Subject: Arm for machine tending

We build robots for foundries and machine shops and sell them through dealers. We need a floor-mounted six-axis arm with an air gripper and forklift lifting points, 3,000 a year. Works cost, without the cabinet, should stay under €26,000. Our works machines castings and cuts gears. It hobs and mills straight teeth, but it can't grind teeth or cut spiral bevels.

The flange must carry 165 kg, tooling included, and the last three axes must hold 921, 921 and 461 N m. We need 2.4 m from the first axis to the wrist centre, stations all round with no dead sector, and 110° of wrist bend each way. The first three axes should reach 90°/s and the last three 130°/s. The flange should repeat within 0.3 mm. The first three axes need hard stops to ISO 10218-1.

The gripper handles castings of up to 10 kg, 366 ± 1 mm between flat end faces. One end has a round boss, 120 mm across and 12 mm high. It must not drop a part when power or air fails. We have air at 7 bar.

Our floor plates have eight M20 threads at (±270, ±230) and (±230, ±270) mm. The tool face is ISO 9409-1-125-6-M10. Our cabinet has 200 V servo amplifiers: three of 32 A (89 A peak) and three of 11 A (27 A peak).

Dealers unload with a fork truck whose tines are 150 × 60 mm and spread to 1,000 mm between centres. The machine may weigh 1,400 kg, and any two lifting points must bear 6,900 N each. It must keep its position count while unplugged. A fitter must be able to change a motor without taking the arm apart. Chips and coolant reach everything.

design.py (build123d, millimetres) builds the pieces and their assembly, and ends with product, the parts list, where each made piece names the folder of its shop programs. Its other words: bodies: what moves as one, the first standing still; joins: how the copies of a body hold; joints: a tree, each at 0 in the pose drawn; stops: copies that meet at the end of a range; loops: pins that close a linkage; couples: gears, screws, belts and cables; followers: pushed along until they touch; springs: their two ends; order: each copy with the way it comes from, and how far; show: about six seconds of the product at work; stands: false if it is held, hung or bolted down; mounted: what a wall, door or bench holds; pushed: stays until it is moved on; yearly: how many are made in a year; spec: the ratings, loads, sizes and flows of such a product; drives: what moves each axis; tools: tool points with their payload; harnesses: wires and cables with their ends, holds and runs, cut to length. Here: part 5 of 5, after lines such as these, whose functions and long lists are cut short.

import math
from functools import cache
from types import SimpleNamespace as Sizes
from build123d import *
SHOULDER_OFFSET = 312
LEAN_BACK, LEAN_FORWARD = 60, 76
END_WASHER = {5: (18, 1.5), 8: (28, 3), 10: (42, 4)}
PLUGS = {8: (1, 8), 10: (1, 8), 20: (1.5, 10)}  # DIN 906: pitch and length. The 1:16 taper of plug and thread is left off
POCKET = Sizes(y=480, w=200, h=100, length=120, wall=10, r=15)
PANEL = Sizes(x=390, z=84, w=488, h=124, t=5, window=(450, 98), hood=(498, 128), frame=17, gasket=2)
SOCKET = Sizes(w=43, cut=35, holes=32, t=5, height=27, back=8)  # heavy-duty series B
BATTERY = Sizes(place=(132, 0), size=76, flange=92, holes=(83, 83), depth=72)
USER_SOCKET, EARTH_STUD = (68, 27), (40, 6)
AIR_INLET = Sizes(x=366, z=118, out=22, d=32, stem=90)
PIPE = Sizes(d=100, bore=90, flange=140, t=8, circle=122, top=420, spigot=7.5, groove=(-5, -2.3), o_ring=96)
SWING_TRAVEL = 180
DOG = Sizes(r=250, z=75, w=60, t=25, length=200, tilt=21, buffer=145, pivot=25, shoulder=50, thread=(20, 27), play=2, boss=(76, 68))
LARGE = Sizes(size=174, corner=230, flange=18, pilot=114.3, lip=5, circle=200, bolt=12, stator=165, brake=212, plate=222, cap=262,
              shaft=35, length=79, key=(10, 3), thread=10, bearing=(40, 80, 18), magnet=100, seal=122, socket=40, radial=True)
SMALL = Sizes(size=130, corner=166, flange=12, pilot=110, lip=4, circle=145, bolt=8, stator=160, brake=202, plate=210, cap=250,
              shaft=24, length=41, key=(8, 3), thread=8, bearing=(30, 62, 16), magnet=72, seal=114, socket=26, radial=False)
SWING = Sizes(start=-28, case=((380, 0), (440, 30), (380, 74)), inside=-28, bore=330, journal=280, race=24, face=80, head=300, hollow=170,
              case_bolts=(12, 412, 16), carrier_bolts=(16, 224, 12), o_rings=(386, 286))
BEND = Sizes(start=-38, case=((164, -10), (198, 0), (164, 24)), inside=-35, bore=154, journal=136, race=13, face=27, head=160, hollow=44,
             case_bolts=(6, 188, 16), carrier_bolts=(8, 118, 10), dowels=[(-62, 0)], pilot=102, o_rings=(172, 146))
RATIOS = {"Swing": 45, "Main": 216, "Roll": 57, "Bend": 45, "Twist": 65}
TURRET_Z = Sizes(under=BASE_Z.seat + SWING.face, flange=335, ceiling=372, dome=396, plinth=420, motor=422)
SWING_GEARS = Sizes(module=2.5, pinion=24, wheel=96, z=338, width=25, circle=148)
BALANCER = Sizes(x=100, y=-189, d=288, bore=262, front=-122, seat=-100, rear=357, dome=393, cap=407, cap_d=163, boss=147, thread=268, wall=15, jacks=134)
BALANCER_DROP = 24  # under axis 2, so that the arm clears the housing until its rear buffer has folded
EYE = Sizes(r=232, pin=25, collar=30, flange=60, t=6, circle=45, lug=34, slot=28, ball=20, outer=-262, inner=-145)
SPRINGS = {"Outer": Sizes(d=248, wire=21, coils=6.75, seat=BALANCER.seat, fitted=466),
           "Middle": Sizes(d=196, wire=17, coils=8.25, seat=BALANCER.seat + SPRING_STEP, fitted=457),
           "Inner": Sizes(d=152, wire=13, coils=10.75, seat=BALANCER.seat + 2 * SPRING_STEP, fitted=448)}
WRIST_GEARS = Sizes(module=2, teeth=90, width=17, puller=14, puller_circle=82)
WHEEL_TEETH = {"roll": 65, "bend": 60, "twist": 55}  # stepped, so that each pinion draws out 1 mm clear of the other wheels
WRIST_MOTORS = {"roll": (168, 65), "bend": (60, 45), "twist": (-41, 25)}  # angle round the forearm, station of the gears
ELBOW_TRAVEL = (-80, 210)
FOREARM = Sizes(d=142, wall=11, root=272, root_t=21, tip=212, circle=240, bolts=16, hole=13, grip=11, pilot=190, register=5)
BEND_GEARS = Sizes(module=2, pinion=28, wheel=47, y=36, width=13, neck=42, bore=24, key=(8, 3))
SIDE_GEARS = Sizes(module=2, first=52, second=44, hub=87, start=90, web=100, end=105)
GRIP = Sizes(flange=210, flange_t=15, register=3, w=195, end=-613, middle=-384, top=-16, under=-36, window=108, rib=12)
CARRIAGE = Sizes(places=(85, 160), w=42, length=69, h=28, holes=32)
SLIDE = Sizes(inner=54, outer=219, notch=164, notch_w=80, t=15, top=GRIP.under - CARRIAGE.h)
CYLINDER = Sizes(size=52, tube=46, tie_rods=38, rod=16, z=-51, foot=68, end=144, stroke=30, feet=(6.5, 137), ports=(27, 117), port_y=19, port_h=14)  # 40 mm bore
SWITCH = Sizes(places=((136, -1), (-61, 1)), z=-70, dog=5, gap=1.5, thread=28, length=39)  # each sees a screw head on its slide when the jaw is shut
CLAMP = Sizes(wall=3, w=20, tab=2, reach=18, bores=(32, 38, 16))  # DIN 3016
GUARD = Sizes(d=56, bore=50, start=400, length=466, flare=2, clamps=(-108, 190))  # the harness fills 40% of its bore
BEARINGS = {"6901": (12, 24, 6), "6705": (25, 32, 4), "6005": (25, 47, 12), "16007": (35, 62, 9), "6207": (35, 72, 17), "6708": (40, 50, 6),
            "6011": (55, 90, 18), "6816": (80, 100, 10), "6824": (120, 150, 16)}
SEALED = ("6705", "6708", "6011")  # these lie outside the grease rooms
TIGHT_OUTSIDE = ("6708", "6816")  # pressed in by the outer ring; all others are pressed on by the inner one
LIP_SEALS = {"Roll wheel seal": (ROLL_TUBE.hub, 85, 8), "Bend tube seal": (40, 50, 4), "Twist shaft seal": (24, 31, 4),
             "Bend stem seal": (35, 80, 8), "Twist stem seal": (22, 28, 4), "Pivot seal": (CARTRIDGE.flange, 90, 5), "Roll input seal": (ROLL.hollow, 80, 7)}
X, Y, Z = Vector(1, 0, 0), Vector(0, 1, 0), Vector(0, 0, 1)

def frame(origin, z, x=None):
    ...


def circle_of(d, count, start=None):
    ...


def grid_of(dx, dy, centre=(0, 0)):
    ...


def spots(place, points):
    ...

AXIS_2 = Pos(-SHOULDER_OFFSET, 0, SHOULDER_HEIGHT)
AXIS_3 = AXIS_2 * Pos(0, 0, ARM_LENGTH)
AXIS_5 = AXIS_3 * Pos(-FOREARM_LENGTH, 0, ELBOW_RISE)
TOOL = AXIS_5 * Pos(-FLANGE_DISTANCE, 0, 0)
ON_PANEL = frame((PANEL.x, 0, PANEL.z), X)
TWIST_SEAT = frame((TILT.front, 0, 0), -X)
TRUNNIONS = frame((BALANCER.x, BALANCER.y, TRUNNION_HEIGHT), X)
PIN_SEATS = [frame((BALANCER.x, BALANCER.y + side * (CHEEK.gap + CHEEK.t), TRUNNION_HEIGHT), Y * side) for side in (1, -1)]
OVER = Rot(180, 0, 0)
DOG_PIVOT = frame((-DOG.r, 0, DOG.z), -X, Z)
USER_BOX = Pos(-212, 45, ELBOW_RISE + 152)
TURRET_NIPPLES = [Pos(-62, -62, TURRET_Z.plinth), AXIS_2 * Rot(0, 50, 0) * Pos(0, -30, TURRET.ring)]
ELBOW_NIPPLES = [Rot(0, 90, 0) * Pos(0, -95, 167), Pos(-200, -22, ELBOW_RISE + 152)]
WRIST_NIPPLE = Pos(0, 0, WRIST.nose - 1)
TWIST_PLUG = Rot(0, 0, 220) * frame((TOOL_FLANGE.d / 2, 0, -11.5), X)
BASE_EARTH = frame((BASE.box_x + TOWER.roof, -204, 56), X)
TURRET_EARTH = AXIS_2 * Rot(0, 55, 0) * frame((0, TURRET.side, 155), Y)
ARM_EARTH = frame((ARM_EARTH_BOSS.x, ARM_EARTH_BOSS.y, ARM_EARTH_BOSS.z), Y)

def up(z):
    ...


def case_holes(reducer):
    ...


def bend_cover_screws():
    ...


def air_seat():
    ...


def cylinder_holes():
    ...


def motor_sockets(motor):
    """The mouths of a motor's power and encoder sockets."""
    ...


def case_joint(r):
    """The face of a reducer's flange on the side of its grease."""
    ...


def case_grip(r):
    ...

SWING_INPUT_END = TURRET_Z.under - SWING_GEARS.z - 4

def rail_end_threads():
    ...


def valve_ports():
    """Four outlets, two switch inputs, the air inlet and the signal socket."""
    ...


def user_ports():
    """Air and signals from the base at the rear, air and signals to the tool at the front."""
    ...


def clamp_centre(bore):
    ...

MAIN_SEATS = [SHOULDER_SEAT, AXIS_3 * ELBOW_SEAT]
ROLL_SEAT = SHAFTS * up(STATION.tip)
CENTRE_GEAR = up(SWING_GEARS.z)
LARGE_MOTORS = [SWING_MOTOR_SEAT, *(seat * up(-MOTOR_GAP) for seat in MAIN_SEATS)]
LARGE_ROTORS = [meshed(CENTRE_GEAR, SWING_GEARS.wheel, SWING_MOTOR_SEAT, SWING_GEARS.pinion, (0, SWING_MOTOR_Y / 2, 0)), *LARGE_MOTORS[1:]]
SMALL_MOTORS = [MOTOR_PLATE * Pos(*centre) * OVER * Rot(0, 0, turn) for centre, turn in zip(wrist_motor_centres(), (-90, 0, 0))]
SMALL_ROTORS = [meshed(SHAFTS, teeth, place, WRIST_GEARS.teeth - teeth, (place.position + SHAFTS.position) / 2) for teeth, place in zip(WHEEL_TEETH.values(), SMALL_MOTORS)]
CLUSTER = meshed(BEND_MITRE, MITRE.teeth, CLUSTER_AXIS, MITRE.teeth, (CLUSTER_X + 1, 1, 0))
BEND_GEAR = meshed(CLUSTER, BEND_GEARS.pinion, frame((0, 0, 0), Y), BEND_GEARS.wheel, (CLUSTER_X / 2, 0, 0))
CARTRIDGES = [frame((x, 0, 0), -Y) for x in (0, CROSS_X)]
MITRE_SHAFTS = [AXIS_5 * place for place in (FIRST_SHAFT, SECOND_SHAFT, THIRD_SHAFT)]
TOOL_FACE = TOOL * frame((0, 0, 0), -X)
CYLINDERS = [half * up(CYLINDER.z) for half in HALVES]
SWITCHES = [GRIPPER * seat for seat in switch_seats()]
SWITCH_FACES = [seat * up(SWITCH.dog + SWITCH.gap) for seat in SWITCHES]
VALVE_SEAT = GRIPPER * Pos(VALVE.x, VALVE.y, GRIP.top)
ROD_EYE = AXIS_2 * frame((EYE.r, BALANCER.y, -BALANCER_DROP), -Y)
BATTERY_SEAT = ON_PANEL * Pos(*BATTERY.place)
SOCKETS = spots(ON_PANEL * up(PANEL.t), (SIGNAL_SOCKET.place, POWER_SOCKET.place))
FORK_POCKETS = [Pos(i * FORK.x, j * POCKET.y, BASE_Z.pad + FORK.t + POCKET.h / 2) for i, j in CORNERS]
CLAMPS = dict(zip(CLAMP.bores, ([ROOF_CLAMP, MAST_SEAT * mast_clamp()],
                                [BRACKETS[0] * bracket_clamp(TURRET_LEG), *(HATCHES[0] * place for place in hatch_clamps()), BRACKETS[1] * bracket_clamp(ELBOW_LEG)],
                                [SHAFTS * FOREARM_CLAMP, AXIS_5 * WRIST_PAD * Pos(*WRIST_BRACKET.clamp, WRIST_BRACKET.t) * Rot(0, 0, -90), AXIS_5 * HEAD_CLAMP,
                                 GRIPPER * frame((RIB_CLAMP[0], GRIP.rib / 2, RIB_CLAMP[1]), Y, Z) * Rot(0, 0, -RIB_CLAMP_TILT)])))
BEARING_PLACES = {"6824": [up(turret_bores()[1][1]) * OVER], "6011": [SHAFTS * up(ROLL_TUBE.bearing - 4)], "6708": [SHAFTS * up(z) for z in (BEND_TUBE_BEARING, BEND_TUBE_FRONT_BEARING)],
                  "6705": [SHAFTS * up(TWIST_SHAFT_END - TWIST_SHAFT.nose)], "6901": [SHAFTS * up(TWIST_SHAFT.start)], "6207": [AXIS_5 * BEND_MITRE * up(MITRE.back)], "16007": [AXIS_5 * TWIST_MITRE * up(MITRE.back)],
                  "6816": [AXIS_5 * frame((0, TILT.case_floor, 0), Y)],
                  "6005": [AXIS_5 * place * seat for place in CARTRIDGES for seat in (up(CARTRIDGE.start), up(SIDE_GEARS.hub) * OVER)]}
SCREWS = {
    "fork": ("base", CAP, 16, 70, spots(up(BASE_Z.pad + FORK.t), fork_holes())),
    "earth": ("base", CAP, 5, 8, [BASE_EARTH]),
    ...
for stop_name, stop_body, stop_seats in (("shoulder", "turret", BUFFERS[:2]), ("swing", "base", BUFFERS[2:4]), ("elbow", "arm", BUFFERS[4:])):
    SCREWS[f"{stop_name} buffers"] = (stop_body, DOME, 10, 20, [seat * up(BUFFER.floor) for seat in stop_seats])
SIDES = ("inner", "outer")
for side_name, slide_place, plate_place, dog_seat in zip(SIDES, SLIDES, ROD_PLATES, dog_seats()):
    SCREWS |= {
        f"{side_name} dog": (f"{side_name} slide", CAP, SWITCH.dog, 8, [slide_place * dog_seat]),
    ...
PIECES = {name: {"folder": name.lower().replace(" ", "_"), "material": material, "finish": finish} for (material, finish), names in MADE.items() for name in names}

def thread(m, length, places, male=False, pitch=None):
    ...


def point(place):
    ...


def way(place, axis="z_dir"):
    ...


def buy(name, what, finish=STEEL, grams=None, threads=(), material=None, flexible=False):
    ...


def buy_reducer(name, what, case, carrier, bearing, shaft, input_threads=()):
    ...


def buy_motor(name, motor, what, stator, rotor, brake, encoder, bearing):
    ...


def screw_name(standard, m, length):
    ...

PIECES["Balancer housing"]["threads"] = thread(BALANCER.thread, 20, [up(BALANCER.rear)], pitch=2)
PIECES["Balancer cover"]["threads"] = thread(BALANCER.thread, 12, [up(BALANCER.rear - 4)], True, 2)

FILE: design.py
buy_reducer("Swing", f"hollow cycloidal reducer {RATIOS['Swing']}:1, 3140 N m, with main bearings and seal (RV-320C class)", 33000, 30000, 3600, 9600,
            thread(8, 18, spots(up(SWING_INPUT_END) * OVER, circle_of(SWING_GEARS.circle, 6))))
PIECES["Swing reducer case"]["threads"] = thread(SWING.case_bolts[0], case_grip(SWING), spots(case_joint(SWING), case_holes(SWING)))
buy_reducer("Main", f"two-stage cycloidal reducer {RATIOS['Main']}:1, 4900 N m, with main bearings, seal and input gear (RV-500N class)", 19500, 29000, 2600, 3300)
ROLL_REDUCER = f"hollow-shaft cycloidal reducer {RATIOS['Roll']}:1, 1030 N m, greased and sealed, with main bearings"
buy_reducer("Roll", ROLL_REDUCER, 4000, 5800, 340, 1250)
buy_reducer("Bend", f"cycloidal reducer {RATIOS['Bend']}:1, 980 N m, with main bearings, seal and input shaft", 2500, 6700, 380, 850, thread(8, 20, [up(BEND_GEARS.y + 0.5) * OVER]))
PIECES["Bend reducer case"]["threads"] = thread(5, -BEND.case[0][1], spots(case_joint(BEND), bend_cover_screws()))
buy_reducer("Twist", f"cycloidal reducer {RATIOS['Twist']}:1, 490 N m, with main bearings and seal", 3300, 3900, 320, 500)
buy_motor("Large", LARGE, "AC servo motor 200 V, 5.5 kW at 2000 rpm, 4000 rpm at most, 30 N m stalled, 0.8 N m/A, with 90 V brake and absolute encoder", 17500, 7500, 5500, 700, 370)
buy_motor("Small", SMALL, "AC servo motor 200 V, 2.5 kW at 2500 rpm, 4000 rpm at most, 12 N m stalled, 0.8 N m/A, with 90 V brake and absolute encoder", 8000, 3300, 2200, 500, 200)
for bearing_name, bearing_sizes in BEARINGS.items():
    for ring_name in ("inner", "outer"):
        buy(f"Bearing {bearing_name} {ring_name} ring",
            f"BEARING {bearing_name}" if bearing_name == "6005" else "ball bearing {}{} ({} x {} x {})".format(bearing_name, "-2RS" * (bearing_name in SEALED), *bearing_sizes))
for seal_name, seal_sizes in LIP_SEALS.items():
    buy(seal_name, ROLL_REDUCER if seal_name == "Roll input seal" else "radial shaft seal {} x {} x {}".format(*seal_sizes), "black rubber", material="rubber NBR")
for _, *screw_size, _ in SCREWS.values():
    buy(screw_name(*screw_size), "{} M{}x{}".format(*screw_size), "blackened steel")
for washer_size, (washer_d, washer_t) in END_WASHER.items():
    buy(f"Washer M{washer_size}", f"shaft end washer for M{washer_size}, {washer_d} x {washer_t}", material="steel")
for clamp_name, clamp_bore in zip(("Large cable clamp", "Cable clamp", "Small cable clamp", "Guard clamp"), (*CLAMP.bores, GUARD.d)):
    buy(clamp_name, f"rubber-lined cable clamp DIN 3016, {clamp_bore} x {CLAMP.w}", "zinc steel", clamp_bore)
buy("Short key", "parallel key DIN 6885-3 AB 6 x 4 x 12", material="steel")
buy("Wheel key", "parallel key DIN 6885-3 A 6 x 4 x 14", material="steel")
buy("Long key", "parallel key DIN 6885-3 A 6 x 4 x 20", material="steel")
buy("Shaft circlip", "circlip DIN 471, 35 x 1.5", material="spring steel", flexible=True)
buy("Twist circlip", "circlip DIN 472, 62 x 2", material="spring steel", flexible=True)
buy("Bend circlip", "circlip DIN 472, 72 x 2.5", material="spring steel", flexible=True)
buy("Dowel", "ISO2338 10x30")
buy("Standoff", "STANDOFF M3x16")
buy("Earth stud", "STUD M5x16")
buy("Nut M5", "ISO4032 M5")
buy("Nut M6", "ISO4032 M6")
buy("Piston nut", "all-metal lock nut M24", threads=thread(24, 21.5, [up(21.5)]), material="steel")
buy("Rod end nut", "thin nut ISO 8675, M24 x 2", threads=thread(24, 12, [up(12)], pitch=2), material="steel")
buy("Switch nut", "ISO4035 M12x1")
buy("Forearm washer", "ISO7089 M10")
buy("Shim", "ground shim ring 25 x 31, 0.2 to 0.8 thick", material="spring steel")
buy("Mitre shim", "ground shim ring 35 x 42, 0.2 to 0.8 thick", material="spring steel")
buy("Cluster shim", "ground shim ring 20 x 35, 0.2 to 0.8 thick", material="spring steel")
buy("Dog screw", "shoulder screw ISO 7379, 25 x 50, M20", "blackened steel", threads=thread(*DOG.thread, [Pos()], True), material="steel")
buy("Panel gasket", "self-adhesive EPDM foam sealing strip, 3 thick", "black rubber", 6, material="rubber EPDM")
buy("Power socket", "heavy-duty bulkhead socket size 24B with lever and gasket, 500 V: modular crimp contacts, 12 of 40 A and 24 of 16 A, and two leading earth contacts", "#6f7478 paint", 420)
buy("Signal socket", "heavy-duty EMC bulkhead socket size 6B with lever and gasket, 24 crimp contacts of 10 A and earth", "#6f7478 paint", 160)
buy("User socket", "M12 panel socket, 8 poles", grams=18, threads=thread(12, 14, [Pos()], True, 1))
buy("Battery box", "panel battery holder IP65 for four D cells, with flange seal and solder tags", "black plastic", 110, thread(4, 12, [up(4)]))
buy("Battery lid", "lid with contacts and seal for the battery holder", "black plastic", 35)
buy("Cell", "alkaline D cell LR20, 1.5 V", grams=140)
buy("Air inlet", "bulkhead air elbow with filter, for 8 mm hose", "white plastic", 90, thread(12, 36, [Pos()], True))
buy("Pipe seal", "radial shaft seal 100 x 120 x 12", "black rubber", 60, material="rubber NBR")
buy("Pipe O-ring", f"ORING {PIPE.o_ring}x2", "black rubber")
buy("Pipe grommet", "push-in cone grommet for a 90 mm bore, trimmed to a 58 mm lip", "black rubber", 70, material="rubber NBR")
for plug_name, (plug_size, (plug_pitch, plug_length)) in zip(("Flange grease plug", "Small grease plug", "Grease plug"), PLUGS.items()):
    buy(plug_name, f"taper screw plug DIN 906, M{plug_size} x {plug_pitch}", "zinc steel", threads=thread(plug_size, plug_length, [Pos()], True, plug_pitch), material="steel")
buy("Grease nipple", "grease nipple DIN 71412 A, M10", "zinc steel", 8, thread(10, 10, [up(2)], True))
buy("Guide bush", "graphite-plugged bronze plain bearing bush, 40 x 48 x 30", "brass", material="phosphor bronze")
buy("Trunnion bush", "flanged graphite-plugged bronze plain bearing bush, 40 x 48 x 16", "brass", material="phosphor bronze")
ROD_END = "rod end with sealed, PTFE-lined spherical bearing SA 25 TXE-2LS, M24 x 2"
buy("Rod end", ROD_END, grams=520, threads=thread(24, 54, [frame((94, 0, 0), X)], True, 2))
buy("Rod end ball", ROD_END, grams=65)
buy("Needle bearing", "drawn cup needle bearing HK1412", grams=11)
buy("Thrust bearing", "axial needle roller bearing cage AXK 2035, 20 x 35 x 2", grams=5)
buy("Thrust washer", "hardened thrust washer AS 2035, 20 x 35 x 1", material="steel")
buy("Wheel washer", "bronze thrust washer 24 x 42 x 2.5", "brass", material="phosphor bronze")
buy("User box", "feed-through box for one air line and one M12 line", "#6f7478 paint", 240)
buy("Rail", "linear guide rail, size 20, 460 long, ends tapped", "#ff5cff paint", 970, thread(4, 12, rail_end_threads()))
buy("Rail stop", "end stop for a size 20 rail", "white plastic", 5)
buy("Carriage", "linear guide ball carriage, size 20", "#ff5cff paint", 240, thread(5, 8, spots(up(CARRIAGE.h), grid_of(CARRIAGE.holes, CARRIAGE.holes))))
AIR_CYLINDER = "double-acting air cylinder, 40 bore, 30 stroke, with foot blocks and flow controls"
buy("Cylinder body", AIR_CYLINDER, "white paint", 750, thread(5, 14, spots(up(GRIP.under - CYLINDER.z), cylinder_holes())))
buy("Cylinder rod", AIR_CYLINDER, "chrome", 330, thread(8, 16, [frame((SLIDE.outer, 0, 0), X)]))
buy("Large pad", "polyurethane pad 26 x 18 with M6 stud", "#ff6e32 plastic", 18, thread(6, 12, [Pos()], True))
buy("Small pad", "polyurethane pad 14 x 8 with M5 stud", "#ff6e32 plastic", 4, thread(5, 8, [Pos()], True))
buy("Proximity switch", "inductive proximity switch M12 x 1, 24 V, 4 mm range, with side lead", "#ff14ff plastic", 30, thread(12, SWITCH.thread, [up(SWITCH.thread)], True, 1))
buy("Valve", "5/2 double-solenoid valve block with detent, 24 V 1 W, with a load-holding check valve for each cylinder, a regulator for one, and two switch inputs", "#d8d8d4 paint", 520)


# ================================================================ bodies, joints and drives
def some(name, *numbers):
    return [f"{name}-{n}" for n in numbers]


def one(*names):
    return [f"{name}-1" for name in names]


def screws(*sets):
    names, counts = {}, {}
    for key, (_, *size, places) in SCREWS.items():
        before = counts.get(screw_name(*size), 0)
        counts[screw_name(*size)] = before + len(places)
        names[key] = some(screw_name(*size), *range(before + 1, before + len(places) + 1))
    return [name for key in sets for name in names[key]]


def stator(size, n):
    return [f"{size} motor {part}-{n}" for part in ("stator", "brake", "encoder")] + some(f"{size} motor bearing", 2 * n - 1, 2 * n)


def motor(size, n):
    return [*stator(size, n), f"{size} motor rotor-{n}"]


def case(name, n=1):
    return [f"{name} reducer case-{n}", f"{name} reducer seal-{n}", *some(f"{name} reducer bearing", 2 * n - 1, 2 * n)]


def sealed_case(name, n=1):
    return [*case(name, n), f"{name} case O-ring-{n}"]


def carrier(name, n=1):
    return [f"{name} reducer carrier-{n}", f"{name} reducer O-ring-{n}"]


def reducer(name, n=1):
    return [*case(name, n), f"{name} reducer carrier-{n}", f"{name} reducer input-{n}", *(some("Roll input seal", 1, 2) if name == "Roll" else [])]


def inner(bearing, *numbers):
    return some(f"Bearing {bearing} inner ring", *(numbers or [1]))


def outer(bearing, *numbers):
    return some(f"Bearing {bearing} outer ring", *(numbers or [1]))


def both(bearing, n=1):
    return inner(bearing, n) + outer(bearing, n)


BODIES = {
    "base": ["Base-1", *carrier("Swing")],
    "swing dog": ["Swing dog-1"],
    "turret": [*one("Turret", "Outrigger", "Harness mast", "Harness guard", "Pipe seal", "Clamp bracket", "Cable clamp", "Dowel", "Diamond pin", "Warning plate"), "Large cable clamp-2", *sealed_case("Swing"), *sealed_case("Main"), *stator("Large", 1), *stator("Large", 2), *outer("6824"),
               *(copy for name in ("Large motor O-ring", "Trunnion pin", "Stop buffer", "Guard clamp", "Grease nipple") for copy in some(name, 1, 2))],
    "centre gear": one("Centre gear", "Swing reducer input") + inner("6824"),
    "swing rotor": one("Large motor rotor", "Swing pinion", "Washer M10"),
    "shoulder rotor": ["Large motor rotor-2", "Main reducer input-1"],

    "arm": [*one("Lower arm", "Eye pin", "Eye sleeve", "Rod end ball"), "Warning plate-2", "Washer M8-8", *carrier("Main"), *carrier("Main", 2), *some("Grease plug", 1, 2), *some("Hatch cover", 1, 2), *some("Cable clamp", 2, 3),
            *some("Diamond pin", 5, 6), *some("Elbow buffer", 1, 2)],
    "balancer": [*one("Balancer housing", "Balancer cover", "Guide tube", "Outer spring", "Middle spring", "Inner spring"), *some("Guide bush", 1, 2), *some("Trunnion bush", 1, 2)],
    "balancer rod": one("Balancer rod", "Piston", "Piston nut", "Rod end", "Rod end nut"),
    "forearm": [*one("Elbow housing", "Motor plate", "Forearm", "User box", "Small cable clamp", "Elbow bracket", "Roll wheel seal", "Roll input seal"), "Cable clamp-4", "Large motor O-ring-3",
                *some("Grease nipple", 3, 4), *some("Forearm washer", *range(1, FOREARM.bolts + 1)), "Small grease plug-3", "Dowel-2", "Diamond pin-2", *some("Washer M5", 2, 3, 4),
                *sealed_case("Main", 2), *sealed_case("Roll"), *stator("Large", 3), *stator("Small", 1), *stator("Small", 2), *stator("Small", 3), *some("Small motor O-ring", 1, 2, 3), *outer("6011"), *outer("6901")],
    "elbow rotor": ["Large motor rotor-3", "Main reducer input-2"],
    "roll rotor": ["Small motor rotor-1", "Roll pinion-1", "Washer M8-1"],
    "bend rotor": ["Small motor rotor-2", "Bend pinion-1", "Washer M8-2"],
    "twist rotor": ["Small motor rotor-3", "Twist pinion-1", "Washer M8-3"],
    "roll shaft": [*one("Roll tube", "Roll wheel", "Roll reducer input", "Bend tube seal"), *some("Long key", 1, 2), *inner("6011"), *outer("6708", 1, 2)],
    "bend shaft": [*one("Bend tube", "Bend wheel", "Bend mitre gear", "Twist shaft seal", "Twist stem seal"), "Shaft circlip-2", "Mitre shim-2", "Wheel key-1", "Long key-3",
                   *inner("6708", 1, 2), *inner("6207"), *outer("6705")],
    "twist shaft": [*one("Twist shaft", "Twist wheel", "Wheel washer", "Twist mitre gear", "Shaft circlip", "Mitre shim"), "Wheel key-2", "Long key-4", *inner("6901"), *inner("6705"), *inner("16007")],
    "wrist": [*one("Wrist body", "Cluster cap", "Cluster shim", "Thrust washer", "Thrust bearing", "Washer M5", "Seal plate", "Pivot cartridge", "Twist circlip", "Bend circlip", "Bend stem seal", "Wrist bracket"), "Small cable clamp-2", "Grease nipple-5", "Roll input seal-2", "Diamond pin-3",
              *carrier("Roll"), *carrier("Bend"), *outer("6207"), *outer("16007"), *outer("6005", 1, 2), *inner("6816")],
    "cluster": ["Cluster gear-1", "Thrust washer-2", *some("Needle bearing", 1, 2)],
    "bend input": ["Bend reducer input-1", "Bend gear-1", "Washer M8-7"],
    "first cross shaft": ["Mitre gear shaft-1", "First side gear-1", "Short key-1", "Washer M8-4", "Shim-1", "Bearing spacer-1", *inner("6005", 1, 2)],
    "head": [*one("Tilt housing", "Bend cover", "Side cover", "Small grease plug", "Cartridge", "Pivot seal"), "Small grease plug-4", "Small cable clamp-3", "Small diamond pin-1",
             *sealed_case("Bend"), *sealed_case("Twist"), *outer("6005", 3, 4), *outer("6816")],
    "second cross shaft": ["Mitre gear shaft-2", "Second side gear-1", "Short key-2", "Washer M8-5", "Shim-2", "Bearing spacer-2", *inner("6005", 3, 4)],
    "twist input": ["Mitre gear shaft-3", "Twist reducer input-1", "Short key-3", "Washer M8-6", "Shim-3"],
    "tool": [*one("Tool flange", "Flange grease plug", "Gripper flange", "Gripper plate", "Gripper rib", "Valve"), "Diamond pin-4", "Small cable clamp-4", *carrier("Twist"), *some("Rail stop", 1, 2, 3, 4),
             *(copy for name in ("Rail", "Cylinder body", "Switch plate", "Proximity switch", "Switch nut") for copy in some(name, 1, 2))],
    "inner slide": [*one("Slide", "Rod plate", "Cylinder rod", "Inner jaw", "Nest"), *some("Carriage", 1, 2, 3, 4), *some("Large pad", 1, 2)],
    "outer slide": ["Slide-2", "Rod plate-2", "Cylinder rod-2", "Outer jaw-1", "Liner-1", "Liner facing-1", *some("Carriage", 5, 6, 7, 8), *some("Small pad", 1, 2, 3)],
}
for set_name, (body_name, *_) in SCREWS.items():
    BODIES[body_name] += screws(set_name)

CARTRIDGE_COPIES = one("Pivot cartridge", "Cartridge")
# What each bearing's tight ring is pressed on or into
BEARING_SEATS = [("6824", 1, "Centre gear-1"), ("6011", 1, "Roll tube-1"), ("6708", 1, "Roll tube-1"), ("6708", 2, "Roll tube-1"), ("6901", 1, "Twist shaft-1"), ("6705", 1, "Twist shaft-1"),
                 ("6207", 1, "Bend mitre gear-1"), ("16007", 1, "Twist mitre gear-1"), ("6816", 1, "Tilt housing-1"), *(("6005", n, f"Mitre gear shaft-{(n + 1) // 2}") for n in (1, 2, 3, 4))]
PRESSED = {"Turret-1": ["Pipe seal-1", "Dowel-1", "Diamond pin-1"], "Tool flange-1": ["Diamond pin-4"], "Elbow housing-1": ["Dowel-2", "Diamond pin-2", "Roll wheel seal-1"], "Cable pipe-1": ["Pipe grommet-1"],
           "Wrist body-1": ["Diamond pin-3", "Bend stem seal-1"], "Lower arm-1": some("Diamond pin", 5, 6), "Tilt housing-1": one("Pivot seal", "Small diamond pin"),
           "Connector panel-1": ["Earth stud-1", *some("Standoff", 1, 2, 3, 4)],
           "Balancer housing-1": ["Guide tube-1", *some("Trunnion bush", 1, 2)], "Guide tube-1": some("Guide bush", 1, 2), "Cluster gear-1": some("Needle bearing", 1, 2),
           "Roll tube-1": ["Roll wheel-1", "Long key-1", "Long key-2", "Bend tube seal-1"], "Bend tube-1": ["Bend wheel-1", "Wheel key-1", "Twist shaft seal-1"],
           "Twist shaft-1": ["Twist wheel-1", "Wheel key-2"], "Bend mitre gear-1": ["Long key-3", "Twist stem seal-1"], "Twist mitre gear-1": ["Long key-4"]}
# Every screw is set with thread locker, and the milled faces of motor plate, forearm root, seal plate, cartridges and side cover
# are closed with anaerobic flange sealant. Neither film is listed as a join
JOINS = [*([copy, host, "press"] for host, pressed in PRESSED.items() for copy in pressed),
         *([*(outer if bearing in TIGHT_OUTSIDE else inner)(bearing, n), host, "press"] for bearing, n, host in BEARING_SEATS),
         ["Liner facing-1", "Liner-1", "glue"], ["Warning plate-1", "Turret-1", "glue"], ["Warning plate-2", "Hatch cover-2", "glue"], *(["Harness guard-1", clamp, "clamp"] for clamp in some("Guard clamp", 1, 2)),
         # MAG fillet welds
         *([f"Fork pocket-{n}", f"Fork bar-{n}", "weld"] for n in (1, 2, 3, 4)),
         ["Gripper plate-1", "Gripper flange-1", "weld"], ["Gripper rib-1", "Gripper plate-1", "weld"], ["Gripper rib-1", "Gripper flange-1", "weld"]]


def hinge(name, on, place, moves=None, travel=None):
    return {"name": name, "type": "hinge", "on": on, "moves": moves or name, "at": point(place), "axis": way(place), **({"range": travel} if travel else {})}


def slide(name, on, moves, place, axis, travel, start=0):
    return {"name": name, "type": "slide", "on": on, "moves": moves, "at": point(place), "axis": axis, "range": [start, travel]}


TRUNNION_DISTANCE = SHOULDER_OFFSET + BALANCER.x
ROD_STROKE = (Vector(EYE.r, -BALANCER_DROP).rotate(Axis.Z, LEAN_FORWARD) - Vector(TRUNNION_DISTANCE, -BALANCER_DROP)).length - TRUNNION_DISTANCE + EYE.r
ROD_RETURN = 0.6  # the rod is furthest in at 2.6 degrees of forward lean
JOINTS = [
    # Swing, shoulder and elbow meet their buffers 1 or 2 degrees past these limits of the controller
    hinge("swing", "base", up(TURRET_Z.under), "turret", [-SWING_TRAVEL, SWING_TRAVEL]),
    hinge("swing dog", "base", DOG_PIVOT, travel=[0, 2 * DOG.tilt]),
    hinge("shoulder", "turret", MAIN_SEATS[0], "arm", [-LEAN_BACK, LEAN_FORWARD]),
    # This is the angle between the two links. With the arm's lean it covers the 362 degrees, -132 to 230, that the controller counts from the horizontal.
    hinge("elbow", "arm", MAIN_SEATS[1] * OVER, "forearm", list(ELBOW_TRAVEL)),
    hinge("roll", "forearm", ROLL_SEAT, "wrist", [-360, 360]),
    hinge("bend", "wrist", AXIS_5 * CARTRIDGES[0], "head", [-125, 125]),
    hinge("twist", "head", AXIS_5 * TWIST_SEAT, "tool", [-360, 360]),
    slide("inner jaw", "tool", "inner slide", CYLINDERS[0], [1, 0, 0], CYLINDER.stroke),
    slide("outer jaw", "tool", "outer slide", CYLINDERS[1], [-1, 0, 0], CYLINDER.stroke),
    hinge("balancer", "turret", PIN_SEATS[0]),
    slide("balancer rod", "balancer", "balancer rod", TRUNNIONS, [-1, 0, 0], math.ceil(ROD_STROKE), -ROD_RETURN),
    hinge("centre gear", "turret", CENTRE_GEAR),
    *(hinge(f"{name} rotor", on, place) for name, on, place in zip(("swing", "shoulder", "elbow"), ("turret", "turret", "forearm"), LARGE_ROTORS)),
    *(hinge(f"{name} rotor", "forearm", place) for name, place in zip(WRIST_MOTORS, SMALL_ROTORS)),
    hinge("roll shaft", "forearm", BEARING_PLACES["6011"][0]),
    hinge("bend shaft", "wrist", BEARING_PLACES["6207"][0] * OVER),
    hinge("twist shaft", "wrist", BEARING_PLACES["16007"][0] * OVER),
    hinge("cluster", "wrist", AXIS_5 * CLUSTER),
    hinge("bend input", "wrist", AXIS_5 * BEND_GEAR),
    hinge("first cross shaft", "wrist", MITRE_SHAFTS[0]),
    hinge("second cross shaft", "head", MITRE_SHAFTS[1]),
    hinge("twist input", "head", MITRE_SHAFTS[2]),
]


def geared(follows, drive, ratio, *between):
    return {"follows": follows, "drive": drive, "ratio": ratio, "between": list(between)}


def reduced(follows, drive, sense, name, n=1, output="carrier"):
    return {**geared(follows, drive, sense * RATIOS[name], f"{name} reducer input-{n}", f"{name} reducer {output}-{n}"), "unit": True}


WRIST_RATIOS = {name: teeth / (teeth - WRIST_GEARS.teeth) for name, teeth in WHEEL_TEETH.items()}
# Overall ratios: swing 180, shoulder and elbow 216, roll 148, bend 151, twist 86. At full speed no motor passes 4000 rpm.
# The bend and twist trains also turn with the roll, and the twist train with the bend: each couple names its own axis only
COUPLES = [
    reduced("centre gear", "swing", 1, "Swing"),
    geared("swing rotor", "centre gear", SWING_GEARS.wheel / SWING_GEARS.pinion, "Swing pinion-1", "Centre gear-1"),
    reduced("shoulder rotor", "shoulder", 1, "Main"),
    reduced("elbow rotor", "elbow", 1, "Main", 2),
    reduced("roll shaft", "roll", -1, "Roll"),
    geared("roll rotor", "roll shaft", WRIST_RATIOS["roll"], "Roll pinion-1", "Roll wheel-1"),
    reduced("bend input", "bend", -1, "Bend", output="case"),
    geared("cluster", "bend input", -BEND_GEARS.wheel / BEND_GEARS.pinion, "Cluster gear-1", "Bend gear-1"),
    geared("bend shaft", "cluster", 1, "Bend mitre gear-1", "Cluster gear-1"),
    geared("bend rotor", "bend shaft", WRIST_RATIOS["bend"], "Bend pinion-1", "Bend wheel-1"),
    reduced("twist input", "twist", -1, "Twist"),
    geared("second cross shaft", "twist input", -1, "Mitre gear shaft-2", "Mitre gear shaft-3"),
    geared("first cross shaft", "second cross shaft", -SIDE_GEARS.second / SIDE_GEARS.first, "First side gear-1", "Second side gear-1"),
    geared("twist shaft", "first cross shaft", 1, "Twist mitre gear-1", "Mitre gear shaft-1"),
    geared("twist rotor", "twist shaft", WRIST_RATIOS["twist"], "Twist pinion-1", "Twist wheel-1"),
]
# Joint, its motor, rated and peak torque, speed. The torques allow for 20% of loss in a reducer and 3% in each pair of gears:
# at shoulder and elbow 32 A (25.6 of the motor's rated 26.3 N m) give 4420 N m and 89 A give 12300; 165 kg at full reach, 0.35 m off the flange, leave the shoulder 4370 after the balancer.
RATINGS = [("swing", "Large", 1, 3140, 7840, 110), ("shoulder", "Large", 2, 4420, 12250, 110), ("elbow", "Large", 3, 4420, 12250, 110),
           ("roll", "Small", 1, 921, 2300, 150), ("bend", "Small", 2, 921, 2300, 150), ("twist", "Small", 3, 461, 1150, 220)]
# The wrist's shafts pass through the joints before their own, so the controller turns these motors with those joints too
COUPLED = {"bend": "roll", "twist": "bend"}  # the twist motor turns with the roll as well
DRIVES = [*({"joint": joint, "by": [f"{size} motor stator-{n}", f"{size} motor rotor-{n}"], "rated": rated, "peak": peak, "speed": speed, "brake": True,
             **({"with": COUPLED[joint]} if joint in COUPLED else {})} for joint, size, n, rated, peak, speed in RATINGS),
          *({"joint": f"{side} jaw", "by": [f"Cylinder body-{n}", f"Cylinder rod-{n}"], "rated": rated, "peak": peak, "speed": 100}
            for n, (side, rated, peak) in enumerate(zip(SIDES, (730, 520), (870, 620)), 1))]


# ================================================================ order of assembly
def put(what, side=None, travel=0):
    names = [what] if isinstance(what, str) else what
    return {"put": names, **({"from": [round(v, 5) for v in side], "travel": travel} if side else {})}


def driven(*sets):
    """One step for each way that the screws of these sets go in."""
    order = []
    for key in sets:
        *_, length, places = SCREWS[key]
        for side in dict.fromkeys(tuple(way(place)) for place in places):
            order.append(put([name for name, place in zip(screws(key), places) if tuple(way(place)) == side], side, length + 20))
    return order


def driven_singly(key):
    """Screws that stand round a neck come in one by one."""
    return [{**step, "put": [name]} for step in driven(key) for name in step["put"]]


def bench(name, side, travel, *order):
    return [{"group": name, "steps": list(order)}, put(f"@{name}", side, travel)]


def motor_unit(size, n, side, pinion=None, washer=None):
    """A motor with its O-ring and pinion, fitted from that side."""
    geared_up = [put(f"{pinion.capitalize()}-1", -side, 100), put(washer, -side, 20), *driven(pinion)] if pinion else []
    return bench(f"{size.lower()} motor {n}", side, 130, put(motor(size, n)), put(f"{size} motor O-ring-{n}", -side, 100), *geared_up)


def reducer_unit(name, n, side, travel):
    """A reducer with the O-ring in its flange, fitted from that side."""
    return bench(f"{name.lower()} reducer {n}", side, travel, put(reducer(name, n)), put(f"{name} case O-ring-{n}", -side, 150))


def mitre_unit(name, bearing, n, key):
    """A mitre gear with its bearing, held both ways in the wrist body by circlips."""
    return [*bench(f"{name.lower()} mitre", X, 220, put(f"{name} mitre gear-1"), put(f"Mitre shim-{n}", X, 180), put(both(bearing), X, 170), put(f"Shaft circlip-{n}", X, 170), put(key, Y, 20)), put(f"{name} circlip-1", X, 200)]


def cross_shaft(name, n):
    shaft = [put(f"Mitre gear shaft-{n}"), put(f"Shim-{n}", -Y, 80), put(both("6005", 2 * n - 1), -Y, 80), put(f"Bearing spacer-{n}", -Y, 70)]
    return bench(f"{name} cross shaft", -Y, 120, *shaft, put(CARTRIDGE_COPIES[n - 1], -Y, 80), put(both("6005", 2 * n), -Y, 30), put(f"Short key-{n}", -Y, 20))


def slide_unit(side, n, jaw_name, out):
    return [*bench(f"{side} slide", -Z, 80, put(f"Slide-{n}"), put(jaw_name, -Z, 30), *driven(f"{side} jaw", f"{side} dog")), *driven(f"{side} carriages"),
            put(f"Rod plate-{n}", out, 30), *driven(f"{side} rod plate", f"{side} rod")]


def buffer_steps(joint, cups):
    return [*(put(cup, way(seat), 15) for cup, seat in zip(cups, SCREWS[f"{joint} buffers"][-1])), *driven(f"{joint} buffers")]


def clamp_steps(name, bore, *numbers):
    return [put(f"{name}-{n}", way(CLAMPS[bore][n - 1]), 30) for n in numbers]


ORDER = [
    put("Base-1"), put("Air inlet-1", -Y, 130), put("Small grease plug-2", Y, 20), *driven("earth"),
    *buffer_steps("swing", some("Swing buffer", 1, 2)), put("Swing dog-1", -X, 50), put("Dog screw-1", -X, 100),
    *(step for n in (1, 2, 3, 4) for step in bench(f"fork bracket {n}", Z, 150, put(f"Fork bar-{n}"), put(f"Fork pocket-{n}", Z, 30))), *driven("fork"),
    {"put": ["Large cable clamp-1"], "path": [[0, 0, -30], [240, 0, 0]]}, *driven("roof clamp"), put("Nut M6-1", -Z, 15),
    *bench("pipe", Z, 30, put("Cable pipe-1"), put("Pipe O-ring-1", -Z, 20)), *driven("pipe"),
    *bench("swing reducer", Z, 230, put(reducer("Swing")), put("Swing reducer O-ring-1", -Z, 20)), *driven("swing carrier"),
    put("Centre gear-1", Z, 110), *driven("centre gear"), put(both("6824"), Z, 70), put("Swing case O-ring-1", Z, 140),
    *bench("turret", Z, 150, put("Turret-1"), put("Pipe seal-1", -Z, 130), put(one("Dowel", "Diamond pin"), Z, 30), put("Outrigger-1", Z, 40), *driven("outrigger")), *driven("swing case"),
    *buffer_steps("shoulder", some("Stop buffer", 1, 2)), put("Harness mast-1", Y, 20), *driven("mast"), put("Pipe grommet-1", Z, 30),
    put(some("Guard clamp", 1, 2), -X, 40), put("Harness guard-1", Z, 480), *driven("guard clamps"),
    *reducer_unit("Main", 1, -Y, 150), *driven("shoulder case"), put("Main reducer O-ring-1", -Y, 20),
    *bench("lower arm", -Y, 190, put("Lower arm-1"), put(some("Diamond pin", 5, 6), Y, 30), *buffer_steps("elbow", some("Elbow buffer", 1, 2))), *driven("shoulder carrier"),
    *motor_unit("Large", 2, Y), *driven("shoulder motor", "shoulder draw bolt"),
    *bench("balancer", X, 300, put("Balancer housing-1"),
           *bench("guide", -X, 240, put("Guide tube-1"), put("Guide bush-1", -X, 50), put("Guide bush-2", X, 40)),
           put("Trunnion bush-1", Y, 30), put("Trunnion bush-2", -Y, 30), *(put(f"{name} spring-1", X, 480) for name in SPRINGS),
           *bench("piston", X, 520, put("Balancer rod-1"), put("Piston-1", X, 70), put("Piston nut-1", X, 40)),
           put("Balancer cover-1", X, 70),  # while a press holds the piston down
           *bench("rod end", -X, 70, put(one("Rod end", "Rod end ball")), put("Rod end nut-1", X, 70))),
    put("Trunnion pin-1", Y, 90), put("Trunnion pin-2", -Y, 90), *driven("trunnions"),
    put("Eye pin-1", -Y, 130), *driven("eye pin flange"), put("Eye sleeve-1", Y, 40), put("Washer M8-8", Y, 20), *driven("eye pin"),
    *motor_unit("Large", 1, Z, "swing pinion", "Washer M10-1"), *driven("swing motor"),
    # The three wheels are pressed on at the bench, each shaft standing on its own front end
    *bench("elbow", Y, 60, put("Elbow housing-1"), put("Roll wheel seal-1", -X, 50),
           *bench("roll tube", -X, 90, put("Roll tube-1"), put(both("6011"), X, 80), put(some("Long key", 1, 2), Y, 20), put(both("6708"), X, 20), put("Bend tube seal-1", X, 20)),
           put(some("Washer M5", 2, 3, 4), -X, 20), *driven("bearing retainers"), put("Roll wheel-1", X, 110),
           *bench("bend tube", -X, 850, put("Bend tube-1"), put("Twist shaft seal-1", X, 20)), put(both("6708", 2), -X, 160), put("Wheel key-1", Y, 15), put("Bend wheel-1", X, 70),
           *bench("twist shaft", -X, 1030, put("Twist shaft-1"), put(both("6705"), -X, 50)),
           put("Wheel washer-1", X, 50), put("Wheel key-2", Y, 15), put("Twist wheel-1", X, 50), put(both("6901"), X, 20),
           *reducer_unit("Main", 2, -Y, 150), *driven("elbow case"), put("Main reducer O-ring-2", -Y, 20)), *driven("elbow carrier"),
    put(["Dowel-2", "Diamond pin-2"], X, 30), *bench("motor plate", X, 40, put("Motor plate-1"), put("Small grease plug-3", X, 20)), *driven("motor plate"),
    *(step for n, name in enumerate(WRIST_MOTORS, 1) for step in motor_unit("Small", n, X, f"{name} pinion", f"Washer M8-{n}")), *driven("wrist motors"),
    *motor_unit("Large", 3, Y), *driven("elbow motor", "elbow draw bolt"), put(some("Grease plug", 1, 2), -Y, 130),
    put("Forearm-1", -X, 920), put(some("Forearm washer", *range(1, FOREARM.bolts + 1)), -X, 20), *driven("forearm"),
    *reducer_unit("Roll", 1, -X, 200), *driven("roll case"), put("Roll reducer O-ring-1", -X, 110),
    # The mitre gears' keyed stems slide into the shafts, so the wrist comes off as one unit
    *bench("wrist body", -X, 220, put("Wrist body-1"), *mitre_unit("Twist", "16007", 1, "Long key-4"), *mitre_unit("Bend", "6207", 2, "Long key-3"),
           put("Bend stem seal-1", X, 100), put("Twist stem seal-1", X, 60)), *driven_singly("wrist body"),
    *bench("cluster", Y, 60, put("Cluster cap-1"), put("Cluster shim-1", -Y, 50), put("Thrust washer-1", -Y, 50), put("Thrust bearing-1", -Y, 50), put("Thrust washer-2", -Y, 50),
           *bench("cluster gear", -Y, 50, put("Cluster gear-1"), put("Needle bearing-1", -Y, 20), put("Needle bearing-2", Y, 20)), put("Washer M5-1", -Y, 20), *driven("cluster")),
    *driven("cluster cap"), put("Seal plate-1", Y, 30), *driven("seal plate"),
    *bench("tilt housing", -X, 220, put("Tilt housing-1"), put("Small diamond pin-1", Y, 20)), put("Diamond pin-3", Y, 50),
    *bench("bend reducer", Y, 80, put(reducer("Bend")), put("Bend reducer O-ring-1", -Y, 40), put("Bend gear-1", -Y, 30), put("Washer M8-7", -Y, 20), *driven("bend gear")),
    *driven("bend carrier", "bend case"), put("Bend case O-ring-1", Y, 50), put("Bend cover-1", Y, 60), *driven("bend cover"), put("Small grease plug-4", Y, 20),
    *cross_shaft("first", 1), *driven("first cartridge"), put("Pivot seal-1", -Y, 50), put(both("6816"), -Y, 50), *cross_shaft("second", 2), *driven("second cartridge"),
    put("First side gear-1", -Y, 40), put("Second side gear-1", -Y, 40), put(some("Washer M8", 4, 5), -Y, 20), *driven("first side gear", "second side gear"),
    put("Side cover-1", -Y, 20), *driven("side cover"), put("Small grease plug-1", -Y, 20),
    *bench("twist reducer", -X, 60, put(reducer("Twist")), put("Twist case O-ring-1", X, 40),
           *bench("third mitre shaft", X, 90, put("Mitre gear shaft-3"), put("Shim-3", -X, 80), put("Short key-3", way(MITRE_SHAFTS[2], "x_dir"), 20)), put("Washer M8-6", -X, 20), *driven("twist input")),
    *driven("twist case"), put("Twist reducer O-ring-1", -X, 20), put("Tool flange-1", -X, 30), *driven("tool flange"), put("Diamond pin-4", -X, 30), put("Flange grease plug-1", way(TOOL_FACE * TWIST_PLUG), 20),
    *(put(f"Grease nipple-{n}", way(place), 20) for n, place in enumerate((*TURRET_NIPPLES, *ELBOW_NIPPLES, WRIST_NIPPLE), 1)),
    put(some("Hatch cover", 1, 2), Y, 20), *driven("hatches"), put(some("Warning plate", 1, 2), Y, 20), put(one("Clamp bracket", "Elbow bracket"), Y, 20), put("Wrist bracket-1", -Y, 20),
    *driven("turret bracket", "elbow bracket", "wrist bracket", "turret earth", "arm earth"),
    *clamp_steps("Large cable clamp", CLAMP.bores[0], 2), *clamp_steps("Cable clamp", CLAMP.bores[1], 1, 2, 3, 4), *clamp_steps("Small cable clamp", CLAMP.bores[2], 1, 2, 3),
    *driven("mast clamp", "turret clamp", "arm clamps", "elbow clamp", "forearm clamp", "wrist clamp", "head clamp"), put("User box-1", Z, 20), *driven("user box"),
    *bench("panel", X, 120, put("Connector panel-1"), put("Panel gasket-1", -X, 20), put(some("Standoff", 1, 2, 3, 4), X, 25), put("Earth stud-1", X, 25), put("Nut M5-1", -X, 25),
           put(one("Power socket", "Signal socket", "User socket", "Battery box"), X, 90), *driven("sockets", "battery box"), put("Encoder board-1", -X, 20), *driven("board")),
    *driven("panel"), put(some("Cell", 1, 2, 3, 4), X, 110), put("Battery lid-1", X, 40), *driven("battery lid"),
    *bench("gripper", -X, 40, put("Gripper flange-1"), put("Gripper plate-1", -X, 20), put("Gripper rib-1", Z, 130),
           put(some("Rail", 1, 2), -Z, 20), *driven("rails"),
           put(some("Carriage", 1, 2), X, 190), put(some("Carriage", 3, 4), X, 115), put(some("Carriage", 5, 6), -X, 190), put(some("Carriage", 7, 8), -X, 115),
           put(some("Rail stop", 1, 2, 3, 4), -Z, 30), *driven("rail stops"),
           *(put([f"Cylinder body-{n}", f"Cylinder rod-{n}"], -Z, 70) for n in (1, 2)), *driven("cylinders"),
           *slide_unit("inner", 1, "Inner jaw-1", X), *slide_unit("outer", 2, "Outer jaw-1", -X),
           put(["Nest-1", *some("Large pad", 1, 2)], -X, 30), put(some("Small pad", 1, 2, 3), X, 30),
           *bench("liner", X, 30, put("Liner-1"), put("Liner facing-1", X, 10)), *driven("nest", "liner"),
           *(put(f"Switch plate-{n}", way(seat), 20) for n, seat in enumerate(SWITCHES, 1)), *driven("switch plates"),
           *(step for n, seat in enumerate(SWITCHES, 1) for step in bench(f"switch {n}", way(seat), 20, put(f"Proximity switch-{n}"), put(f"Switch nut-{n}", way(seat * OVER), 20))),
           put("Valve-1", Z, 20), *driven("valve"), *clamp_steps("Small cable clamp", CLAMP.bores[2], 4), *driven("rib clamp")),
    *driven_singly("gripper"),
]

# ================================================================ harnesses
# The controller's cabinet holds the breakers and fuses, and feeds these rails through the panel's sockets:
#   200 V three-phase from six servo amplifiers, by the power socket and single PTFE cores, which bear the joints' twist:
#     outside the base and the guard they lie in closed polyurethane conduit, with a sealed boot at each fork and an adaptor in place of each plug's gland
#     32 A rated and 89 A peak to each large motor on 10 mm2, 11 A and 27 A to each small one on 2.5 mm2
#   90 V from six brake outputs, 0.4 A each, by two cores beside these; the cabinet's stop button opens the amplifiers' contactors and drops the brakes
#   5 V, 1.5 A, from the servo card, by the signal socket and the encoder board; each encoder's screened cable brings its data pair back to that card
#     the screens meet on the board, which earths them to the panel and passes them on to the signal socket
#   6 V from the four cells in the panel, by a fuse and a diode on the encoder board, to keep the encoders' counts
#   24 V, 0.3 A, from the I/O unit, by the user socket and the user box: the valve's two coils are two outputs, the two proximity switches are two inputs
#   air at 7 bar, by the inlet elbow, the user box and the valve to both cylinders
def plugged(copy, by, place, **more):
    return {"on": copy, "by": by, "at": point(place), "out": way(place), "row": way(place, "x_dir"), **more}


def clamped(name, size, n):
    bore = CLAMP.bores[size]
    ring = CLAMPS[bore][n - 1] * Pos(clamp_centre(bore))
    return {"by": f"{name}-{n}", "at": point(ring), "along": way(ring, "y_dir")}


def breakout(at, along):
    return {"at": list(at), "along": list(along)}


def braided(*via):
    return {"via": list(via), "cover": "braid"}


def conduit(bore, *via):
    return {"via": list(via), "cover": f"conduit {bore}"}


def earthed(name, place, out):
    return {"on": screws(name)[0], "by": "ring M5", "at": point(place), "out": out, "row": way(place)}


def cable(kind, d, start, finish, nets=()):
    cores = [[net, str(pin), str(pin), colour, amps] for pin, (net, colour, amps) in enumerate(nets, 1)]
    return {"kind": kind, "d": d, "from": start, "to": finish, **({"cores": cores} if cores else {})}


def core(mm2, colour):
    return f"{mm2} mm2 {colour} PTFE flex 600 V"


def motor_wires(axis, joint, size):
    _, mm2, amps, _ = MOTOR_FEEDS[size]
    cores = [*((f"{phase}{axis}", core(mm2, colour), amps) for phase, colour in zip("UVW", ("brown", "black", "grey"))), ("PE", core(mm2, "green-yellow"), 0),
             (f"BRAKE{axis}", core(0.5, "red"), 0.4), (f"BRAKE{axis} RETURN", core(0.5, "white"), 0.4)]
    return [[net, f"power.{6 * (axis - 1) + pin}", f"{joint} motor.{pin}", kind, load] for pin, (net, kind, load) in enumerate(cores, 1)]


def encoder_cable(axis, joint):
    signals = [("+5V", "red", 0.25), ("GND", "black", 0.25), (f"D{axis}A", "green", 0.02), (f"D{axis}B", "yellow", 0.02), ("VBAT", "pink", 0.001), ("GND", "grey", 0.001), ("SCREEN", "white", 0)]
    return cable("7x0.25 screened twisted-pair robot cable", 6, f"{joint} header", f"{joint} encoder", signals)  # the seventh core is the screen's drain wire


def board_end(reference, **more):
    return {"board": "Encoder board-1", "ref": reference, **more}


TRUNK, BRANCH, DRESS_PACK, TAIL = 29, 17, 12, 10  # bores of the conduits
MOTOR_FEEDS = {"Large": ("M40 6", 10, 32, BRANCH), "Small": ("M23 6", 2.5, 11, TAIL)}  # plug, mm2, amps, conduit
BEHIND_PANEL = [socket * up(-SOCKET.back) * OVER for socket in SOCKETS]
USER_PORTS = [AXIS_3 * USER_BOX * port for port in user_ports()]
VALVE_PORTS = [VALVE_SEAT * port for port in valve_ports()]
TOOL_SIGNALS = [("+24V", "brown", 0.1), ("CLOSE", "white", 0.05), ("OPEN", "pink", 0.05), ("0V", "blue", 0.15), ("INNER JAW", "black", 0.01), ("OUTER JAW", "grey", 0.01)]
MOTOR_ENDS = {}
for axis_number, ((joint_name, size_name, copy_number, *_), motor_place) in enumerate(zip(RATINGS, LARGE_MOTORS + SMALL_MOTORS), 1):
    power_socket, encoder_socket = (motor_place * socket for socket in motor_sockets(LARGE if size_name == "Large" else SMALL))
    MOTOR_ENDS |= {f"{joint_name} motor": plugged(f"{size_name} motor stator-{copy_number}", MOTOR_FEEDS[size_name][0], power_socket, keyed=f"insert coding {axis_number}"),
                   f"{joint_name} encoder": plugged(f"{size_name} motor encoder-{copy_number}", "M12 8", encoder_socket, keyed=f"marker sleeve {axis_number}"),
                   f"{joint_name} header": board_end(f"J{axis_number + 1}", keyed=f"marker sleeve {axis_number}")}
CYLINDER_PORTS = {f"{side} {word}": plugged(f"Cylinder body-{n}", "fitting", place * Pos(x, CYLINDER.port_y, CYLINDER.size / 2 + CYLINDER.port_h))
                  for n, (side, place) in enumerate(zip(SIDES, CYLINDERS), 1) for word, x in zip(("open", "close"), CYLINDER.ports)}
# Free lengths: of each motor's power and encoder cables from their breakout, and of the encoder cable at the board
MOTOR_LEADS = {"swing": ("swing", 355, 215, 95), "shoulder": ("shoulder", 265, 360, 95), "elbow": ("barrel", 440, 185, 89),
               "roll": ("wrist", 450, 370, 89), "bend": ("wrist", 315, 295, 95), "twist": ("wrist", 235, 185, 95)}
HOSES = {"inner open": (1, 140), "outer open": (2, 185), "inner close": (0, 160), "outer close": (3, 185)}  # valve port, free length

HARNESSES = [
    {"name": "Arm", "after": "User box-1",
     "ends": {"power": plugged("Power socket-1", "heavy-duty 38", BEHIND_PANEL[1], amps=40, mm2=10),
              "user": plugged("User socket-1", "solder", ON_PANEL * Pos(*USER_SOCKET, PANEL.t - 14) * OVER, pitch=2),
              "air": plugged("Air inlet-1", "fitting", air_seat() * up(-AIR_INLET.stem) * OVER),
              "earth": {"on": "Earth stud-1", "by": "ring M5", "at": point(ON_PANEL * Pos(*EARTH_STUD)), "out": [0, 0, 1], "row": [-1, 0, 0]},
              "base earth": earthed("earth", BASE_EARTH, [0, 1, 0]), "turret earth": earthed("turret earth", TURRET_EARTH, [1, 0, 0]),
              "arm earth": earthed("arm earth", AXIS_2 * ARM_EARTH, [1, 0, 0]),
              "box air": plugged("User box-1", "fitting", USER_PORTS[0]), "box signals": plugged("User box-1", "M12 8", USER_PORTS[1]), **MOTOR_ENDS},
     "holds": {"base": clamped("Large cable clamp", 0, 1), "mast": clamped("Large cable clamp", 0, 2), "turret": clamped("Cable clamp", 1, 1),
               "arm foot": clamped("Cable clamp", 1, 2), "arm": clamped("Cable clamp", 1, 3), "barrel": clamped("Cable clamp", 1, 4),
               "headers": breakout((285, -118, 84), (-1, 0, 0)),
               "fork": breakout((0, 0, 920), (0, 0, 1)), "swing": {"tie": "Harness mast-1", "at": [204, 24, 690], "along": [0, 0, 1]},
               "shoulder": breakout((-190, 150, 1040), (-1, 0.5, 0)), "wrist": breakout((-10, 170, 1860), (-0.1, -0.8, 0.6))},
     # The tails lie in loops, so that the panel draws out 200 mm with everything connected
     "runs": [braided("power", 430, [240, 25, 45], [200, 85, 55], [255, 120, 90], [300, 60, 125], "base"),
              ["power", 155, "earth"], ["power", 440, [230, -30, 34], [230, -130, 32], [325, -130, 40], "base earth"],
              ["user", 380, [310, 85, 135], [260, 160, 135], [205, 110, 135], [285, 40, 140], "base"], ["air", 255, "base"],
              braided("headers", 380, [210, -135, 75], [185, -85, 85], [265, -70, 115], [290, -30, 130], "base"),
              *(run for (joint, size, *_), (fork, power, encoder, header) in zip(RATINGS, MOTOR_LEADS.values())
                for run in ([f"{joint} header", header, "headers"], conduit(MOTOR_FEEDS[size][3], fork, power, f"{joint} motor"), [fork, encoder, f"{joint} encoder"])),
              braided("base", 925, [60, 0, 135], [0, 0, 250], [0, 0, 450], "mast"), {"via": ["mast", 40, "fork"], "cover": "shrink"},
              conduit(BRANCH, "fork", 515, [100, 12, 1010], "swing"), conduit(BRANCH, "fork", 290, "shoulder"),
              # The shoulder's loop is short and led high, so that it lifts over the rear buffer ahead of the arm's stop lug
              conduit(TRUNK, "fork", 580, [20, 110, 1040], [-10, 240, 960], "turret", 780, [-290, 110, 980], [-430, 10, 1030], [-400, -110, 990], "arm foot", 40,
                      "arm", 1100, [-430, -120, 1380], [-320, -70, 1500], [-170, -30, 1560], "barrel", 440, [-110, 300, 1690], "wrist"),
              ["turret earth", 240, "turret"], ["arm", 135, "arm earth"],
              ["wrist", 730, [-90, 32, 2130], "box air"], ["wrist", 675, [-90, 58, 2130], "box signals"]],
     # Contacts 37 and 38 are the socket's leading earth contacts
     "wires": [*(wire for axis, (joint, size, *_) in enumerate(RATINGS, 1) for wire in motor_wires(axis, joint, size)),
               ["PE", "power.37", "earth.1", core(10, "green-yellow")], ["PE", "power.38", "base earth.1", core(10, "green-yellow")],
               ["PE", "turret earth.1", "arm earth.1", core(10, "green-yellow")]],
     "cables": [*(encoder_cable(axis, joint) for axis, (joint, *_) in enumerate(RATINGS, 1)),
                cable("6x0.25 robot cable", 5.6, "user", "box signals", TOOL_SIGNALS), cable("PU hose", 8, "air", "box air")]},
    {"name": "Encoder link", "after": "Encoder board-1",
     "ends": {"socket": plugged("Signal socket-1", "heavy-duty 24", BEHIND_PANEL[0], amps=10), "board": board_end("J1")},
     "runs": [{"via": ["socket", 150, "board"], "cover": "twisted"}],
     "wires": [[net, f"socket.{pin}", f"board.{pin}", f"AWG22 {colour}", amps]
               for pin, (net, colour, amps) in enumerate([("+5V", "red", 1.5), *((f"D{axis}{line}", colour, 0.02) for axis in range(1, 7) for line, colour in (("A", "green"), ("B", "yellow"))),
                                                          ("GND", "black", 1.5), ("SCREEN", "white", 0)], 1)]},
    {"name": "Backup lead", "after": "Encoder board-1",
     "ends": {"cells": plugged("Battery box-1", "solder", BATTERY_SEAT * up(PANEL.t - BATTERY.depth) * OVER, pitch=6), "board": board_end("J8")},
     "runs": [{"via": ["cells", 270, [300, 30, 34], "board"], "cover": "twisted"}],
     "wires": [["+6V", "cells.1", "board.1", "AWG24 red", 0.01], ["GND", "cells.2", "board.2", "AWG24 black", 0.01]]},
    # A dress pack, clamped on forearm, wrist, head and gripper, so that each wrist axis has a loop of its own
    {"name": "Tool line",
     "ends": {"box air": plugged("User box-1", "fitting", USER_PORTS[2]), "box signals": plugged("User box-1", "M12 8", USER_PORTS[3]),
              "valve air": plugged("Valve-1", "fitting", VALVE_PORTS[6]), "valve signals": plugged("Valve-1", "M12 8", VALVE_PORTS[7])},
     "holds": {name: clamped("Small cable clamp", 2, n) for n, name in enumerate(("root", "wrist", "head", "rib"), 1)},
     "runs": [["box air", 250, "root"], ["box signals", 220, "root"],
              conduit(DRESS_PACK, "root", 820, [-950, -20, 2350], "wrist", 680, [-1280, -150, 2160], "head", 1250, [-1630, -30, 2500], "rib"),
              ["rib", 240, "valve air"], ["rib", 195, "valve signals"]],
     "cables": [cable("6x0.14 robot cable", 4.5, "box signals", "valve signals", TOOL_SIGNALS), cable("PU hose", 6, "box air", "valve air")]},
    *({"name": f"Hose {port}", "ends": {"valve": plugged("Valve-1", "fitting", VALVE_PORTS[outlet]), "cylinder": CYLINDER_PORTS[port]}, "runs": [["valve", length, "cylinder"]],
       "cables": [cable("PU hose", 6, "valve", "cylinder")]} for port, (outlet, length) in HOSES.items()),
    *({"name": f"Lead of the {side} switch", "runs": [["switch", length, "valve"]],
       "ends": {"switch": plugged(f"Proximity switch-{n}", "lead", seat * frame((0, 7.5, SWITCH.length - 5), Y)), "valve": plugged("Valve-1", "M8 3", port, keyed="marker sleeve")},
       "cables": [cable("3x0.14 cable", 3.5, "switch", "valve", [("+24V", "brown", 0.02), ("0V", "blue", 0.02), (f"{side.upper()} JAW", "black", 0.01)])]}
      for n, (side, seat, port, length) in enumerate(zip(SIDES, SWITCH_FACES, VALVE_PORTS[4:], (360, 200)), 1)),
]

product = {
    "name": "Six-axis industrial robot, 165 kg, with two-cylinder gripper",
    "yearly": 3000,
    "pieces": PIECES,
    "bodies": BODIES,
    "joins": JOINS,
    "joints": JOINTS,
    "loops": [{"between": ["balancer rod", "arm"], "at": point(ROD_EYE), "axis": way(ROD_EYE)}],
    "couples": COUPLES,
    "springs": [{"copy": f"{name} spring-1", "from": ["balancer", point(TRUNNIONS * up(spring.seat))], "to": ["balancer rod", point(TRUNNIONS * up(spring.seat + spring.fitted))]}
                for name, spring in SPRINGS.items()],
    "stops": [*({"joint": f"{side} jaw", "at": at, "between": [f"Cylinder rod-{n}", f"Cylinder body-{n}"]} for n, side in enumerate(SIDES, 1) for at in (0, CYLINDER.stroke)),
              *({"joint": "swing dog", "at": at, "between": ["Swing dog-1", f"Swing buffer-{n}"]} for n, at in ((1, 0), (2, 2 * DOG.tilt)))],
    "followers": [{"joint": "swing dog", "between": ["Swing dog-1", "Turret-1"], "pushed": True}],
    "drives": DRIVES,
    "tools": [{"on": "Tool flange-1", "at": point(TOOL), "payload_kg": 165}],
    "harnesses": HARNESSES,
    "order": ORDER,
    "show": [{"move": {"swing": -35, "shoulder": 38, "elbow": -12, "bend": -50, "inner jaw": 30, "outer jaw": 30}, "seconds": 1.4},
             {"move": {"inner jaw": 0, "outer jaw": 0}, "seconds": 0.5},
             {"move": {"swing": 20, "shoulder": -30, "elbow": -5, "roll": 90, "bend": 65, "twist": -90}, "seconds": 1.5},
             {"move": {"swing": 70, "shoulder": 25, "elbow": 20, "roll": 0, "bend": -5, "twist": 180}, "seconds": 1.5},
             {"move": {"inner jaw": 30, "outer jaw": 30}, "seconds": 0.4},
             {"move": {"swing": 0, "shoulder": 0, "elbow": 0, "bend": 0, "twist": 0, "inner jaw": 0, "outer jaw": 0}, "seconds": 1.3}],
    "stands": False,
    "mounted": ["Base-1"],
    "spec": {"grams": 1250000, "mates": [["Tool flange-1", "PCD 125"]],
             # The payload, the wrist's rated moments, and half the robot on each front fork pocket
             "loads": [{"on": "Tool flange-1", "newtons": 1620, "way": [0, 0, -1], "at": point(TOOL)}, *({"joint": joint, "newton_metres": rated} for joint, _, _, rated, *_ in RATINGS[3:]),
                       *({"on": f"Fork pocket-{n}", "newtons": 6900, "way": [0, 0, 1], "at": point(place * up(POCKET.h / 2 - POCKET.wall))} for n, place in enumerate(FORK_POCKETS[:2], 1))]},
}
